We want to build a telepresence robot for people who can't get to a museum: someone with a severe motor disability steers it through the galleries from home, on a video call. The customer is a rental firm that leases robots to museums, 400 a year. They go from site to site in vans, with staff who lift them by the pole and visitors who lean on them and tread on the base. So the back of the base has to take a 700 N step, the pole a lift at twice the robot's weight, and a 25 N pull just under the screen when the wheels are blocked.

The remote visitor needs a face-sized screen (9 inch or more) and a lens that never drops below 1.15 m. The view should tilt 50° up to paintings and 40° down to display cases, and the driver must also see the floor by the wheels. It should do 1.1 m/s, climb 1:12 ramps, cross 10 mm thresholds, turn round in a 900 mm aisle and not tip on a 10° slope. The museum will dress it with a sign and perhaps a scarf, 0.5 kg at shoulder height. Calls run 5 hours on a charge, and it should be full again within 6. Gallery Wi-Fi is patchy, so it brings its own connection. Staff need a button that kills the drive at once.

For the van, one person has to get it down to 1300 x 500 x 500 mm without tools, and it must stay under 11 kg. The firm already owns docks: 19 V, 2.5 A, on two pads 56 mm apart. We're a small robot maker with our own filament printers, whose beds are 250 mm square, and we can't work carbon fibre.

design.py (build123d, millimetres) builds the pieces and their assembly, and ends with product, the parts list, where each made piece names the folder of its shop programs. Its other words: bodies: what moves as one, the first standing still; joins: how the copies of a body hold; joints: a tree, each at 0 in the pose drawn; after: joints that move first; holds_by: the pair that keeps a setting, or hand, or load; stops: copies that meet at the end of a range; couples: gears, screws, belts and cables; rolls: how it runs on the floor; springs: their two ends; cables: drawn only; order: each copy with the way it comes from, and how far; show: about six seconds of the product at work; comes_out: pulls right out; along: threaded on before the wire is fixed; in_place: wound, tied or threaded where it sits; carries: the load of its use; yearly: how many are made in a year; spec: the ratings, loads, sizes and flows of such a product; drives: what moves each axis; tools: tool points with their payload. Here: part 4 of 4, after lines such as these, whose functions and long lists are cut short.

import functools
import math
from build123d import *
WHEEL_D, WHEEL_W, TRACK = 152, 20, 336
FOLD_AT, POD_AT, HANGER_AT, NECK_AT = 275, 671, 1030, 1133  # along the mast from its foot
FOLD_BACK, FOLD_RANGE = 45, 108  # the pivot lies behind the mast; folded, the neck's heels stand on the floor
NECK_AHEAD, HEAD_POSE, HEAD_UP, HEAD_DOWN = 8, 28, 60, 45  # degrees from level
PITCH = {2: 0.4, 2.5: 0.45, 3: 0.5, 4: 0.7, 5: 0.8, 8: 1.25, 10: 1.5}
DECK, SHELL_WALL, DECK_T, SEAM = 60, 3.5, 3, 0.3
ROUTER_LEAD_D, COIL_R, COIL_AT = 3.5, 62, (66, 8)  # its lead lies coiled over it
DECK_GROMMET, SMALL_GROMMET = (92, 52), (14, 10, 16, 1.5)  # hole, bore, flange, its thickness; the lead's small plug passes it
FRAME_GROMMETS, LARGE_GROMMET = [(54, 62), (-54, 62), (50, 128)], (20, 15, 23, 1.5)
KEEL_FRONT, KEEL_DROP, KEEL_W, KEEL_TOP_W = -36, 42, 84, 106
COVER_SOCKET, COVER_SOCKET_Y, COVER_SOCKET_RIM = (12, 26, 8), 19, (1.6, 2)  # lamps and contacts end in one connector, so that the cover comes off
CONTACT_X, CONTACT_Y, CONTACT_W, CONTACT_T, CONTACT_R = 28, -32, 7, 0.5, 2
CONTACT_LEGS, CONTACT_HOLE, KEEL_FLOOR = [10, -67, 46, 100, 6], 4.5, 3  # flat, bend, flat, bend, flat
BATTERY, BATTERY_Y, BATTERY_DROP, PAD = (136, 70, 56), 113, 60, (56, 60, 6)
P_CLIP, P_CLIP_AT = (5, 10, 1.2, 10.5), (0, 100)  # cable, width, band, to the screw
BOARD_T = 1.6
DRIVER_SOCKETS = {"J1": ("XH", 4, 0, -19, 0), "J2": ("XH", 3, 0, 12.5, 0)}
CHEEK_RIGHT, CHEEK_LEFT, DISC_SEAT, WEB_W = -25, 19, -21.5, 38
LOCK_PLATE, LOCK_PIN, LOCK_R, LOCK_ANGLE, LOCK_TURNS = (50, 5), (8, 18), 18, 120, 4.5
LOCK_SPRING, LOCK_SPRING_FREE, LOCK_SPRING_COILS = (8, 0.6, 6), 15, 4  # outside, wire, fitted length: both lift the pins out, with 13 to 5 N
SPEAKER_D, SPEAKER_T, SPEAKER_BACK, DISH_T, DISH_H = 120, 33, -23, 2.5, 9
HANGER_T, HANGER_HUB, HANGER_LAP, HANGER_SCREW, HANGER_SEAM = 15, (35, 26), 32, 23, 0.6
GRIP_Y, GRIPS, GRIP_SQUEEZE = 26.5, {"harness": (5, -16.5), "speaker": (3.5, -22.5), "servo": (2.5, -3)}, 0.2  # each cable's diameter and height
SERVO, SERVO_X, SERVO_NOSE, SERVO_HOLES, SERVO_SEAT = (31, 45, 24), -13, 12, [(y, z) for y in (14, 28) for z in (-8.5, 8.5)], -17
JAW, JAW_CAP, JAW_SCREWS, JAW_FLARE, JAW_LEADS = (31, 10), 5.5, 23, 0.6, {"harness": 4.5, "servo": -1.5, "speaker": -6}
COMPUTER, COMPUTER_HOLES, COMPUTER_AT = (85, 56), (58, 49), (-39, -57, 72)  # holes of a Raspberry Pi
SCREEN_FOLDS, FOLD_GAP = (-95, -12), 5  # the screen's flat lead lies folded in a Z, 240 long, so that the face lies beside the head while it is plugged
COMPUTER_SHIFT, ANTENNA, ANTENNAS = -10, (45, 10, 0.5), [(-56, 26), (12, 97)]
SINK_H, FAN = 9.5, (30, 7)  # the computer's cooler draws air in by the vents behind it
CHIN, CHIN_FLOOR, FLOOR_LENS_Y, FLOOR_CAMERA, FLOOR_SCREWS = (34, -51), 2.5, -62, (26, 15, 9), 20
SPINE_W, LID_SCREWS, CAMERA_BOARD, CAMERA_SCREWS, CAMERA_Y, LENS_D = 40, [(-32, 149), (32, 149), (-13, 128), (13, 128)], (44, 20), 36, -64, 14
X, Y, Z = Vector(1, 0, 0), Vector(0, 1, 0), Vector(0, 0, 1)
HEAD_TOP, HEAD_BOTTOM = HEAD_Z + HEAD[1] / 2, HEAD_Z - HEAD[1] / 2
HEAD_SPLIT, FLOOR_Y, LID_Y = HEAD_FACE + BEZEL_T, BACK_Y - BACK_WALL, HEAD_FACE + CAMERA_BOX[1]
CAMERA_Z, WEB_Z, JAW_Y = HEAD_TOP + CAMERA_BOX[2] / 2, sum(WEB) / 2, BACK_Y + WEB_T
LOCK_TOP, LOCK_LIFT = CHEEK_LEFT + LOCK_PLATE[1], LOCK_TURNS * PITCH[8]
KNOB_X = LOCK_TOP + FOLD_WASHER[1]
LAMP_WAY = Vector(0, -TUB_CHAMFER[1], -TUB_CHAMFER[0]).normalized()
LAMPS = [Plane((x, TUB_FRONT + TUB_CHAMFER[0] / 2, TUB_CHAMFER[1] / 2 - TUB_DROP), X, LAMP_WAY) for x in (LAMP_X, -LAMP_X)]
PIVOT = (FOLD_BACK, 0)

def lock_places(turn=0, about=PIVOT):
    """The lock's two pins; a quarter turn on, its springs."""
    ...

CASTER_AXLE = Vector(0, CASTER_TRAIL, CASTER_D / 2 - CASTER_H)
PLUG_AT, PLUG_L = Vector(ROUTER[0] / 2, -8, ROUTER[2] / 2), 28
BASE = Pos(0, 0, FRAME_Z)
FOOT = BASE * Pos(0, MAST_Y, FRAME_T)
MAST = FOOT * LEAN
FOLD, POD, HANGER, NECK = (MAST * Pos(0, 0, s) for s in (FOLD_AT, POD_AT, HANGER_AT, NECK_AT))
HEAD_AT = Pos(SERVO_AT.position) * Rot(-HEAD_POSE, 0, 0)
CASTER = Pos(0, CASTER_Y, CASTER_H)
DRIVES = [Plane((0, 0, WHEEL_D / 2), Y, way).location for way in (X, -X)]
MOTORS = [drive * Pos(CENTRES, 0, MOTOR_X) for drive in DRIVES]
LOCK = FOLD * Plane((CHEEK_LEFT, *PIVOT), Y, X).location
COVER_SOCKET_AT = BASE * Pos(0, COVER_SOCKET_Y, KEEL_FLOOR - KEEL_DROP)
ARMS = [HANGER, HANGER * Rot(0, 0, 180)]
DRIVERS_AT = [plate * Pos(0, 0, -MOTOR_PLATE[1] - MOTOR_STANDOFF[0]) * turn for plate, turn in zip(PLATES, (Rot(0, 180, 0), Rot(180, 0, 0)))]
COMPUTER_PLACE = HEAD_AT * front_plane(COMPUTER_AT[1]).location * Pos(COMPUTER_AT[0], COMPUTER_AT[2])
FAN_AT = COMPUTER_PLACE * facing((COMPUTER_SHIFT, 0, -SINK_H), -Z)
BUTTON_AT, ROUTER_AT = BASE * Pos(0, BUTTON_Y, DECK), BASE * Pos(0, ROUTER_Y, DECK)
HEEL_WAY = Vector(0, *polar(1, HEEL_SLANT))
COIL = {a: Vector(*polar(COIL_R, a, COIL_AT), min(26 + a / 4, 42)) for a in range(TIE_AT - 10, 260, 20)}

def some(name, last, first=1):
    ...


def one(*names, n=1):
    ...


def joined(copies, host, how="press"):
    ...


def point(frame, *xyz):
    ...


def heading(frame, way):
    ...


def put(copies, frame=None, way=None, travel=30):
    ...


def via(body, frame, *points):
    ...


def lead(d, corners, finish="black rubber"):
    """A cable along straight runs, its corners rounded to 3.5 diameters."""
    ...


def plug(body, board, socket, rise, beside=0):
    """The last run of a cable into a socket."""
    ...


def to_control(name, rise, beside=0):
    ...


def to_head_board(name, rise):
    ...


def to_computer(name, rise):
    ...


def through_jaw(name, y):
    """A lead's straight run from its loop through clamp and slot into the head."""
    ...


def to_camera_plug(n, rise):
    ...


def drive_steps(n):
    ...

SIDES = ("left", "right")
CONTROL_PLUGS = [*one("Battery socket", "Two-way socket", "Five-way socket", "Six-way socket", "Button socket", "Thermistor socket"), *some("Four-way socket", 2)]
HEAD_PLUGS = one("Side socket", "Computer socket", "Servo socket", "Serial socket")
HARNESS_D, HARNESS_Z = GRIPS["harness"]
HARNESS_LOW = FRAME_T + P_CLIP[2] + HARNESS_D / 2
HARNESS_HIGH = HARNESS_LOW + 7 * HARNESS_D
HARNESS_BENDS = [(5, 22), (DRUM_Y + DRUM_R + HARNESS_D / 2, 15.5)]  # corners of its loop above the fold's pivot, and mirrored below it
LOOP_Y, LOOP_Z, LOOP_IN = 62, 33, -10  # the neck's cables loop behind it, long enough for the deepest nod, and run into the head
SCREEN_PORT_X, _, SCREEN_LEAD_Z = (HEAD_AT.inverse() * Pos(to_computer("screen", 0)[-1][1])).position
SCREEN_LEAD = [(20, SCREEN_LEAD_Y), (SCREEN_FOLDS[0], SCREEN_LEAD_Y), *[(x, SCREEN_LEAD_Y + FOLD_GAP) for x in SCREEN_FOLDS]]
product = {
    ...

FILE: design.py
    # The screws of wheels, hubs, pulleys, horn and idler, the motors' standoffs and jack screws, and the brake's nut go in with a threadlocker that plastics bear
    "joins": [
        *joined(some("Shell insert", 4), "Front shell-1"), *joined(some("Shell insert", 8, 5), "Rear shell-1"),
        *joined(some("Shell insert", 10, 9), "Left flank-1"), *joined(some("Shell insert", 12, 11), "Right flank-1"),
        *joined([*some("Floor lamp", 2), "Cover socket-1"], "Bottom cover-1", "glue"), ["Battery pad-1", "Frame-1", "glue"], ["Router-1", "Front shell-1", "glue"], ["Router plug-1", "Router-1", "press"],
        *joined(some("Frame grommet", 3), "Frame-1", "snap"), ["Deck grommet-1", "Front shell-1", "snap"], *joined(CONTROL_PLUGS, "Control board-1", "solder"), *joined(HEAD_PLUGS, "Head board-1", "solder"),
        *[join for n, side in enumerate(SIDES, 1) for join in (
            *joined(some("Carrier insert", 4 * n, 4 * n - 3) + some("Belt cover insert", 2 * n, 2 * n - 1) + some("Wheel bearing outer ring", 2 * n, 2 * n - 1), f"{side.title()} carrier-1"),
            *joined(some("Wheel bearing inner ring", 2 * n, 2 * n - 1), f"Axle-{n}"), [f"Circlip-{n}", f"Axle-{n}", "snap"], [f"Encoder magnet-{n}", f"Motor rotor-{n}", "glue"],
            *joined([f"Motor socket-{n}", f"Four-way socket-{2 + n}"], f"Motor driver-{n}", "solder"), [f"Tyre-{n}", f"Wheel-{n}", "glue"])],
        *joined(some("Socket insert", 4) + some("Cap insert", 2) + ["Tube insert-1"], "Mast socket-1"), ["Clamp cap-1", "Lower tube-1", "clamp"],
        ["Tube insert-2", "Lower hinge-1", "press"], ["Lower hinge-1", "Lower tube-1", "clamp"], *joined(some("Friction washer", 2), "Upper hinge-1", "glue"), *joined(some("Lock pin", 2), "Lock plate-1"),
        *joined(["Tube insert-3", *some("Hinge bush", 2)], "Upper hinge-1"), ["Knob nut-1", "Lock knob-1", "glue"],
        ["Heel foot-1", "Left neck-1", "glue"], ["Heel foot-2", "Right neck-1", "glue"], *joined(some("Jaw insert", 2), "Head bracket-1"),
        *joined([*one("Upper hinge", "Left speaker cradle", "Right speaker cradle", "Left neck", "Right neck"), *some("Hanger arm", 2)], "Upper tube-1", "clamp"),
        *joined(some("Speaker insert", 4), "Right speaker cradle-1"), ["Lead bush-1", "Upper tube-1", "glue"], ["Heat sink-1", "Computer-1", "glue"],
        ["Speaker plug-1", "Speakerphone-1", "press"], *joined(some("Camera plug", 2), "Computer-1"),
        *[join for n in (1, 2) for join in ([f"Hanger insert-{n}", f"Hanger arm-{n}", "press"], [f"Sign tape-{n}", f"Hanger arm-{n}", "glue"], [f"Sign tape-{n}", "Sign-1", "glue"])],
        *joined([*some("Neck insert", 3), "Idler insert-1"], "Right neck-1"), ["Neck bearing outer ring-1", "Head bracket-1", "press"],
        *joined(some("Bracket insert", 4) + some("Board insert", 8) + some("Lid insert", 4, 3), "Back shell-1"), *joined(some("Antenna", 2), "Back shell-1", "glue"),
        *joined(some("Bezel insert", 6), "Bezel-1"), *joined(one("Bezel", "Screen"), "Screen tape-1", "glue"), *joined(some("Camera insert", 2) + some("Lid insert", 2), "Camera housing-1")],
    "joints": [
        *[{"name": f"{side} wheel", "type": "hinge", "on": "base", "moves": f"{side} wheel", "at": point(drive, 0, 0, TRACK / 2), "axis": list(X)} for side, drive in zip(SIDES, DRIVES)],
        *[{"name": f"{side} rotor", "type": "hinge", "on": "base", "moves": f"{side} rotor", "at": point(motor, 0, 0, 0), "axis": list(X)} for side, motor in zip(SIDES, MOTORS)],
        {"name": "caster swivel", "type": "hinge", "on": "base", "moves": "caster fork", "at": point(CASTER, 0, 0, 0), "axis": list(Z)},
        {"name": "caster roll", "type": "hinge", "on": "caster fork", "moves": "caster wheel", "at": point(CASTER, CASTER_AXLE), "axis": list(X)},
        {"name": "power", "type": "slide", "on": "base", "moves": "button", "at": point(BUTTON_AT, 0, 0, 0), "axis": list(-Z), "range": [0, 2.5]},
        {"name": "lock", "type": "screw", "on": "base", "moves": "knob", "at": point(FOLD, KNOB_X, *PIVOT), "axis": list(X), "pitch": PITCH[8], "range": [0, 10 * 360], "comes_out": True},
        {"name": "lock pins", "type": "slide", "on": "base", "moves": "lock pins", "at": point(LOCK, 0, 0, 0), "axis": list(X), "range": [0, LOCK_LIFT], "after": {"lock": LOCK_TURNS * 360}},
        {"name": "fold", "type": "hinge", "on": "base", "moves": "mast", "at": point(FOLD, 0, *PIVOT), "axis": list(-X), "range": [0, FOLD_RANGE],
         "after": {"lock": LOCK_TURNS * 360, "lock pins": LOCK_LIFT, "tilt": -HEAD_POSE}, "holds_by": ["Friction washer-1", "Lower hinge-1"]},
        {"name": "tilt", "type": "hinge", "on": "mast", "moves": "head", "at": point(HEAD_AT, 0, 0, 0), "axis": list(-X), "range": [-HEAD_POSE - HEAD_DOWN, HEAD_UP - HEAD_POSE]},
        {"name": "fan", "type": "hinge", "on": "head", "moves": "fan", "at": point(FAN_AT, 0, 0, 0), "axis": heading(FAN_AT, Z)}],
    "stops": [{"joint": "fold", "at": angle, "between": ["Upper hinge-1", "Lower hinge-1"]} for angle in (0, FOLD_RANGE)],
    "springs": [{"copy": f"Lock spring-{n}", "from": ["base", point(FOLD, CHEEK_LEFT - LOCK_SPRING[2], y, z)], "to": ["lock pins", point(FOLD, CHEEK_LEFT, y, z)]}
                for n, (y, z) in enumerate(lock_places(90), 1)],
    "couples": [{"follows": f"{side} rotor", "drive": f"{side} wheel", "between": one("Motor pulley", "Wheel pulley", n=n), "belt": f"Belt-{n}"} for n, side in enumerate(SIDES, 1)],
    "rolls": {"along": list(-Y), "wheels": [["left wheel", "Tyre-1"], ["right wheel", "Tyre-2"], ["caster roll", "Caster wheel-1"]]},
    "drives": [
        # 75 KV gives 0.127 N m an ampere: through 5:1, 0.6 N m at 1 A and 1.5 N m at 2.5 A; 980 degrees a second are 1.3 m/s, and take 10.9 + 1.2 V at 1 A.
        # The peak is for thresholds, forward, where the caster backs the robot up. It would tip forward at 3 m/s2, so the drivers' current loops hold
        # braking and reversing to 1.4 A (0.9 N m, 2.5 m/s2), and a wheel that stalls for 2 s to 1 A (1.2 W in its motor).
        *[{"joint": f"{side} wheel", "by": one("Motor stator", "Motor rotor", n=n), "rated": 0.6, "peak": 1.5, "speed": 980, "brake": False} for n, side in enumerate(SIDES, 1)],
        {"joint": "tilt", "by": ["Tilt servo-1", "Servo horn-1"], "rated": 0.8, "peak": 2.3, "speed": 60, "brake": False}],
    "tools": [{"on": "Hanger arm-1", "at": point(HANGER, 0, -HANGER_T / 2, 0), "payload_kg": 0.5}],
    "carries": [{"on": some("Hanger arm", 2), "newtons": 5}],
    # Rails: 12.8 V, 10 A from the pack through J1 and the control board's main fuse; the pack's thermistor comes by J8. The dock's 19 V, 2.5 A while it charges in a call, come by
    #   the contacts, the cover's connector, J2, a fuse and a diode that keeps them dead. The contacts are drawn as they hang off the dock, which bends each 8 mm, with 2 N.
    #   Main rail: the pack's voltage through a MOSFET, or on the dock 18.5 V from it, so that the charger's 1.7 A, up to 14.2 V, go to the pack alone. Its switch is the controller's,
    #   which lets the computer halt first, at the button or with the pack down to 11.6 V. It feeds the mast harness (J5), fused at 3 A, and 5 V, 2 A for the router (J7).
    #   Drive rail: from the pack, through a MOSFET that conducts only while the power button (J6) is on and the controller allows it: the button cuts both drives at once.
    #   Behind it, each with a fuse of its own: 3 A to each driver (J3, J4), and 0.5 A to lamps (J2) and button ring. J3 to J5 carry the RS-485 bus.
    #   In the head, from the harness (J1): 5.1 V, 5 A for computer, screen, cameras and speakerphone, which take 3 A at most (J3, three contacts each way); 7.4 V, 2 A for the servo.
    # Wheel motors: 2.5 A at the peak, measured and limited by the driver behind each, by a three-core ribbon; the driver reads the shaft's magnet.
    # Tilt servo, with its own encoder: J2 of the head board, whose J4 joins the computer's serial header to the bus. Cameras: the computer's USB ports.
    #   Speakerphone: its USB header. Screen and fan: its own headers. No brakes.
    "cables": [
        lead(4.5, via("base", BASE, (*FRAME_GROMMETS[2], BATTERY[2] - BATTERY_DROP), (*FRAME_GROMMETS[2], 45.5)) + to_control("J1", 16.4), "red rubber"),
        lead(2, via("base", BASE, *[(FRAME_GROMMETS[2][0] + 4, FRAME_GROMMETS[2][1], z) for z in (BATTERY[2] - BATTERY_DROP, 30)]) + to_control("J8", 9.4), "white rubber"),
        *[cable for n, (side, driver, motor, lamp) in enumerate(zip((1, -1), DRIVERS_AT, MOTORS, LAMPS)) for cable in (
            lead(4, plug("base", driver, DRIVER_SOCKETS["J1"], 15)[::-1] + via("base", BASE, (*FRAME_GROMMETS[n], -12), (*FRAME_GROMMETS[n], 37)) + to_control(f"J{3 + n}", 14.6)),
            lead(1.3, via("base", motor, (0, side * 22, 4.4), (0, side * 22, -29.4)) + plug("base", driver, DRIVER_SOCKETS["J2"], 5), "yellow rubber"),
            lead(2, via("base", BASE, lamp.origin, lamp.origin - LAMP_WAY * 12, (side * 19, 42, -30), (side * 19, -3, -30))
                 + via("base", COVER_SOCKET_AT, *[(side * 3.75, -COVER_SOCKET[1] / 2 - y, 4.5) for y in (9, 0)]), "blue rubber"),
            lead(2, via("base", BASE, *[(side * CONTACT_X, CONTACT_Y + CONTACT_HOLE + y, KEEL_FLOOR - KEEL_DROP + 1.7) for y in (11, 19)])
                 + via("base", COVER_SOCKET_AT, *[(side * 1.25, -COVER_SOCKET[1] / 2 - y, z) for y, z in ((14.5, 1.7), (0, 3.5))]), ("red rubber", "black rubber")[n]))],
        lead(3.5, via("base", COVER_SOCKET_AT, (0, COVER_SOCKET[1] / 2, 4))  # its loop lets the cover down until a hand reaches the connector
             + via("base", BASE, (0, 60, -35), (36, 62, -39), (36, 62, -13), (-50, 59.5, -13), (-50, 59.5, 43)) + to_control("J2", 20.6)),
        lead(3, via("base", BUTTON_AT, (0, 0, -37), (0, 0, -48), (26, 0, -48), (26, -6, -26)) + to_control("J6", 13.4)),
        lead(ROUTER_LEAD_D, via("base", ROUTER_AT, PLUG_AT + X * PLUG_L, PLUG_AT + X * 44, *COIL.values())
             + via("base", BASE, (*DECK_GROMMET, DECK + 20), (*DECK_GROMMET, 36), (80, 150, 36)) + to_control("J7", 13.6)),
        lead(HARNESS_D, to_control("J5", 19.3)[::-1] + via("base", BASE, *[(0, P_CLIP_AT[1] + 45, z) for z in (HARNESS_HIGH, HARNESS_LOW)])
             + via("base", MAST, (0, 56, 9.5), (0, -5, 3), (0, -5, 70), (0, 5, FOLD_AT - 80))
             + via("base", FOLD, *[(0, y, -z) for y, z in HARNESS_BENDS]) + via("mast", FOLD, *[(0, y, z) for y, z in reversed(HARNESS_BENDS)])
             + via("mast", MAST, (0, 5, FOLD_AT + 80), (5, -5, FOLD_AT + 200), (5, -5, POD_AT + 120), (0, -5, HANGER_AT - 100))
             + via("mast", NECK, (0, -5, HARNESS_Z), (0, LOOP_Y, HARNESS_Z), (JAW_LEADS["harness"], LOOP_Y, LOOP_Z))
             + through_jaw("harness", -53) + to_head_board("J1", 8)),
        lead(GRIPS["speaker"][0], via("mast", POD, (0, SPEAKER_BACK, 0), (0, 3, 0))
             + via("mast", NECK, *[(x, y, GRIPS["speaker"][1]) for x, y in ((0, 3), (0, 36), (JAW_LEADS["speaker"], LOOP_Y - 2))], (JAW_LEADS["speaker"], LOOP_Y - 2, LOOP_Z))
             + through_jaw("speaker", -61) + to_computer("USB", 15.5)),
        lead(GRIPS["servo"][0], via("mast", NECK, *[(x, y, GRIPS["servo"][1]) for x, y in ((0, SERVO[1] - SERVO_NOSE - NECK_AHEAD), (0, 36), (JAW_LEADS["servo"], LOOP_Y - 8))],
                                    (JAW_LEADS["servo"], LOOP_Y - 8, LOOP_Z))
             + through_jaw("servo", -63) + to_head_board("J2", 9.5)),
        lead(1, via("head", COMPUTER_PLACE, *[(COMPUTER_SHIFT, y, z) for y, z in ((FAN[0] / 2, -SINK_H - 1), (24, -SINK_H - 1), (24, 0))]), "red rubber"),
        lead(3.5, to_head_board("J3", 7)[::-1] + to_computer("supply", 7), "red rubber"),
        lead(2, to_head_board("J4", 7.2)[::-1] + to_computer("serial", 20), "grey rubber"),
        lead(2.5, via("head", HEAD_AT, (0, CAMERA_Y + 4, CAMERA_Z - 9), (0, CAMERA_Y + 4, HEAD_TOP - 22), (43, -58, HEAD_TOP - 24)) + to_camera_plug(1, 9.5)),
        lead(2, via("head", HEAD_AT, *[(0, FLOOR_LENS_Y, HEAD_BOTTOM + CHIN_FLOOR + FLOOR_CAMERA[2] + z) for z in (0, 14)], (14, -67.5, 20), (42, -66, 45)) + to_camera_plug(2, 8.5)),
        lead(0.5, via("head", HEAD_AT, *[(x, y, SCREEN_LEAD_Z) for x, y in SCREEN_LEAD]) + to_computer("screen", SCREEN_FOLDS[1] - SCREEN_PORT_X), "white plastic"),
        *[lead(1.2, via("head", HEAD_AT, (x, FLOOR_Y - ANTENNA[2], z + 4), (x, -64, z + 4), (x_to, -64, z_to), (x_to, COMPUTER_AT[1] - BOARD_T, z_to)), "grey rubber")
          for (x, z), (x_to, z_to) in zip(ANTENNAS, ((-60, 56), (-30, 88)))]],
    "order": [
        *drive_steps(1), *drive_steps(2),
        {"group": "control", "steps": [put(["Control board-1"]), put(CONTROL_PLUGS, BASE, Z)]},
        {"group": "front shell", "steps": [put(["Front shell-1"]), put(some("Shell insert", 4), BASE, -Z), put(["Deck grommet-1"], BASE, Z)]},
        {"group": "rear shell", "steps": [put(["Rear shell-1"]), put(some("Shell insert", 8, 5), BASE, -Z), put(one("Power switch", "Power button"), BASE, Z, 50), put(["Switch nut-1"], BASE, -Z, 50)]},
        *[{"group": f"{side} flank", "steps": [put([f"{side.title()} flank-1"]), put(some("Shell insert", 8 + 2 * n, 7 + 2 * n), BASE, -Z)]} for n, side in enumerate(SIDES, 1)],
        {"group": "mast foot", "steps": [
            put(["Mast socket-1"]), put(some("Socket insert", 4), FOOT, -Z), put(some("Cap insert", 2), MAST, Y), put(["Tube insert-1"], MAST, X),
            put(["Lower tube-1"], MAST, Z, 110), put(["Tube screw-1"], MAST, X),
            put(["Clamp cap-1"], MAST, Y, 70), put(some("Cap screw", 2), MAST, Y)]},
        {"group": "bottom cover", "steps": [
            put(["Bottom cover-1"]), put(["Cover socket-1"], BASE, Z, 50), put(some("Floor lamp", 2), BASE, LAMP_WAY), put(some("Charging contact", 2), BASE, -Z), put(some("Contact screw", 2), BASE, -Z),
            put(some("Ring terminal", 2), BASE, Z, 50), put(some("Contact washer", 2), BASE, Z, 50), put(some("Contact nut", 2), BASE, Z, 50)]},
        {"group": "lower hinge", "steps": [put(["Lower hinge-1"]), put(["Tube insert-2"], FOLD, Y, 50), put(some("Collar nut", 2), FOLD, -X), put(some("Collar screw", 2), FOLD, X, 50)]},
        {"group": "upper mast", "steps": [
            put(["Upper hinge-1"]), put(["Hinge bush-1"], FOLD, X), put(["Hinge bush-2"], FOLD, -X), put(["Tube insert-3"], FOLD, Y, 50), put(["Upper tube-1"], FOLD, Z, 70), put(["Tube screw-3"], FOLD, Y, 50),
            put(some("Sleeve nut", 2), FOLD, -X), put(some("Sleeve screw", 2), FOLD, X), put(["Friction washer-1"], FOLD, -X), put(["Friction washer-2"], FOLD, X), put(["Lead bush-1"], POD, -Y)]},
        {"group": "lock", "steps": [put(["Lock plate-1"]), put(some("Lock pin", 2), FOLD, -X)]},
        {"group": "knob", "steps": [put(["Lock knob-1"]), put(["Knob nut-1"], FOLD, -X)]},
        {"group": "speakerphone", "steps": [put(["Speakerphone-1"]), put(["Speaker plug-1"], POD, Y)]},
        {"group": "speaker", "steps": [put(["Right speaker cradle-1"]), put(some("Speaker insert", 4), POD, X), put(["@speakerphone"], POD, X, 80)]},
        {"group": "neck", "steps": [
            put(["Right neck-1"]), put(some("Neck insert", 3), NECK, X), put(["Idler insert-1"], NECK, -X),
            put(one("Tilt servo", "Servo horn"), NECK, X, 40), put(some("Servo screw", 4), NECK, -X)]},
        {"group": "face", "steps": [put(["Bezel-1"]), put(some("Bezel insert", 6), HEAD_AT, Y), put(["Screen tape-1"], HEAD_AT, Y), put(["Screen-1"], HEAD_AT, Y)]},
        {"group": "head board", "steps": [put(["Head board-1"]), put(HEAD_PLUGS, HEAD_AT, -Y)]},
        {"group": "camera", "steps": [
            put(["Camera housing-1"]), put(some("Camera insert", 2) + some("Lid insert", 2), HEAD_AT, Y), put(["Main camera-1"], HEAD_AT, Y, 40), put(some("Camera screw", 2), HEAD_AT, Y)]},

        {"group": "bracket", "steps": [put(["Head bracket-1"]), put(some("Jaw insert", 2), HEAD_AT, Z)]},
        {"group": "head", "steps": [
            put(["Back shell-1"]), put(some("Bracket insert", 4) + some("Lid insert", 4, 3), HEAD_AT, Y), put(some("Board insert", 8) + some("Antenna", 2), HEAD_AT, -Y, 50),
            put(one("Computer", "Heat sink", "Fan frame", "Fan rotor"), HEAD_AT, -Y, 50), put(["@head board"], HEAD_AT, -Y, 50), put(some("Head board screw", 8), HEAD_AT, -Y, 50),
            {"put": ["Floor camera-1"], "path": [heading(HEAD_AT, Z * 5), heading(HEAD_AT, Y * -40)]}, put(some("Floor camera screw", 2), HEAD_AT, -Z),
            put(["@camera"], HEAD_AT, Z), put(["Camera lid-1"], HEAD_AT, Y), put(some("Lid screw", 4), HEAD_AT, Y),
            {"put": some("Camera plug", 2), "path": [heading(HEAD_AT, X * 13), heading(HEAD_AT, Y * -40)]},
            put(["@bracket"], HEAD_AT, Y), put(some("Bracket screw", 4), HEAD_AT, Y, 70), put(one("Neck bearing outer ring", "Neck bearing inner ring"), HEAD_AT, -X)]},
        *[{"group": f"arm {n}", "steps": [put([f"Hanger arm-{n}"]), put([f"Hanger insert-{n}"], arm, Y)]} for n, arm in enumerate(ARMS, 1)],
        put(["Frame-1"]), put(some("Frame grommet", 3), BASE, Z), put(["@left drive"], BASE, X, 120), put(["@right drive"], BASE, -X, 120), put(some("Carrier screw", 8), BASE, Z),
        put(["Caster spacer-1"], BASE, -Z), put(one("Caster head", "Caster fork", "Caster wheel"), BASE, -Z, 50), put(["Caster nut-1"], BASE, Z),
        put(some("Board standoff", 4), BASE, Z), put(["@control"], BASE, Z), put(some("Control board screw", 4), BASE, Z),
        *[put([copy], BASE, Z) for copy in one("Harness clip", "Clip washer", "Clip screw")],
        put(["Battery pad-1"], BASE, -Z), put(["Battery-1"], BASE, -Z, 80), put(["Battery cradle-1"], BASE, -Z, 80), put(some("Cradle screw", 4), BASE, -Z, 80),
        # The harness lies in its clip, and is led up through deck, mast foot and fold as each goes on, its top end with bare crimps: their housing follows at the head.
        # The control board stays open behind the front shell.
        *[put([f"@{name}"], BASE, Z, 80) for name in ("front shell", "left flank", "right flank")], put(some("Shell screw", 4) + some("Shell screw", 12, 9), BASE, -Z),
        put(["@mast foot"], BASE, Z, 80), put(some("Socket screw", 4), BASE, -Z), put(["@bottom cover"], BASE, -Z, 80), put(some("Bottom cover screw", 6), BASE, -Z, 80),
        put(["Router-1"], BASE, Z), put(["Router plug-1"], BASE, X), {"put": ["Cable tie-1"], "in_place": "tied"},
        # Every lead of the base is plugged in, the button's last, before the rear shell shuts the board in.
        put(["@rear shell"], BASE, Z, 80), put(some("Shell screw", 8, 5), BASE, -Z),
        put(["@lower hinge"], FOLD, Z, 130), put(["Tube screw-2"], FOLD, Y, 50), put(["@upper mast"], FOLD, Z, 80),
        put(["Disc shim-1"], FOLD, -X), put(["Disc spring-1"], FOLD, -X), put(["Hinge bolt-1"], FOLD, -X, 70), put(["Brake washer-1"], FOLD, X), put(["Brake nut-1"], FOLD, X),
        put(some("Lock spring", 2), FOLD, X), put(["@lock"], FOLD, X), put(["Knob washer-1"], FOLD, X), put(["@knob"], FOLD, X),
        put(["@speaker"], POD, -X, 90), put(["Left speaker cradle-1"], POD, X, 90), put(some("Speaker screw", 4), POD, X, 50),
        put(["@neck"], NECK, -X, 60), put(["Left neck-1"], NECK, X, 60), put(some("Neck screw", 3), NECK, X, 50), put(some("Heel foot", 2), NECK, HEEL_WAY),
        put(["@head"], HEAD_AT, Z - Y, 90), put(some("Horn screw", 4), HEAD_AT, X), put(["Idler screw-1"], HEAD_AT, -X),
        # The mast's three leads come in by the slot, are plugged in from the open front, and are clamped with the head nodded down, which sets their loops.
        put(["Cable clamp-1"], HEAD_AT, Z), put(some("Jaw screw", 2), HEAD_AT, Z),
        # The face lies beside the head while the screen's lead is plugged; the lead folds up as the face goes on.
        put(["@face"], HEAD_AT, -Y), put(some("Bezel screw", 6), HEAD_AT, Y, 50), *[put([f"@arm {n}"], arm, -Y) for n, arm in enumerate(ARMS, 1)],
        *[put([f"Hanger screw-{n}"], arm, -Y) for n, arm in enumerate(ARMS, 1)], put(some("Sign tape", 2), HANGER, -Y), put(["Sign-1"], HANGER, -Y, 60)],
    "show": [{"light": True, "seconds": 0.5}, {"move": {"roll": 500, "tilt": -60}, "seconds": 2}, {"move": {"roll": 800, "tilt": 20}, "seconds": 2}, {"move": {"roll": 0, "tilt": 0}, "seconds": 2}],
    "spec": {"size": [None, None, 1422], "grams": 9600, "volts": 12.8, "watts": 19, "run_hours": 5,
             "loads": [{"joint": "fold", "newton_metres": 25}, {"on": "Rear shell-1", "newtons": 250, "way": list(-Z), "at": point(BASE, 0, 175, DECK)},  # a visitor's foot
                       {"on": "Upper tube-1", "newtons": 190, "way": list(Z), "at": point(POD, 0, 0, -150)}]}}  # carried by the mast, at twice its weight
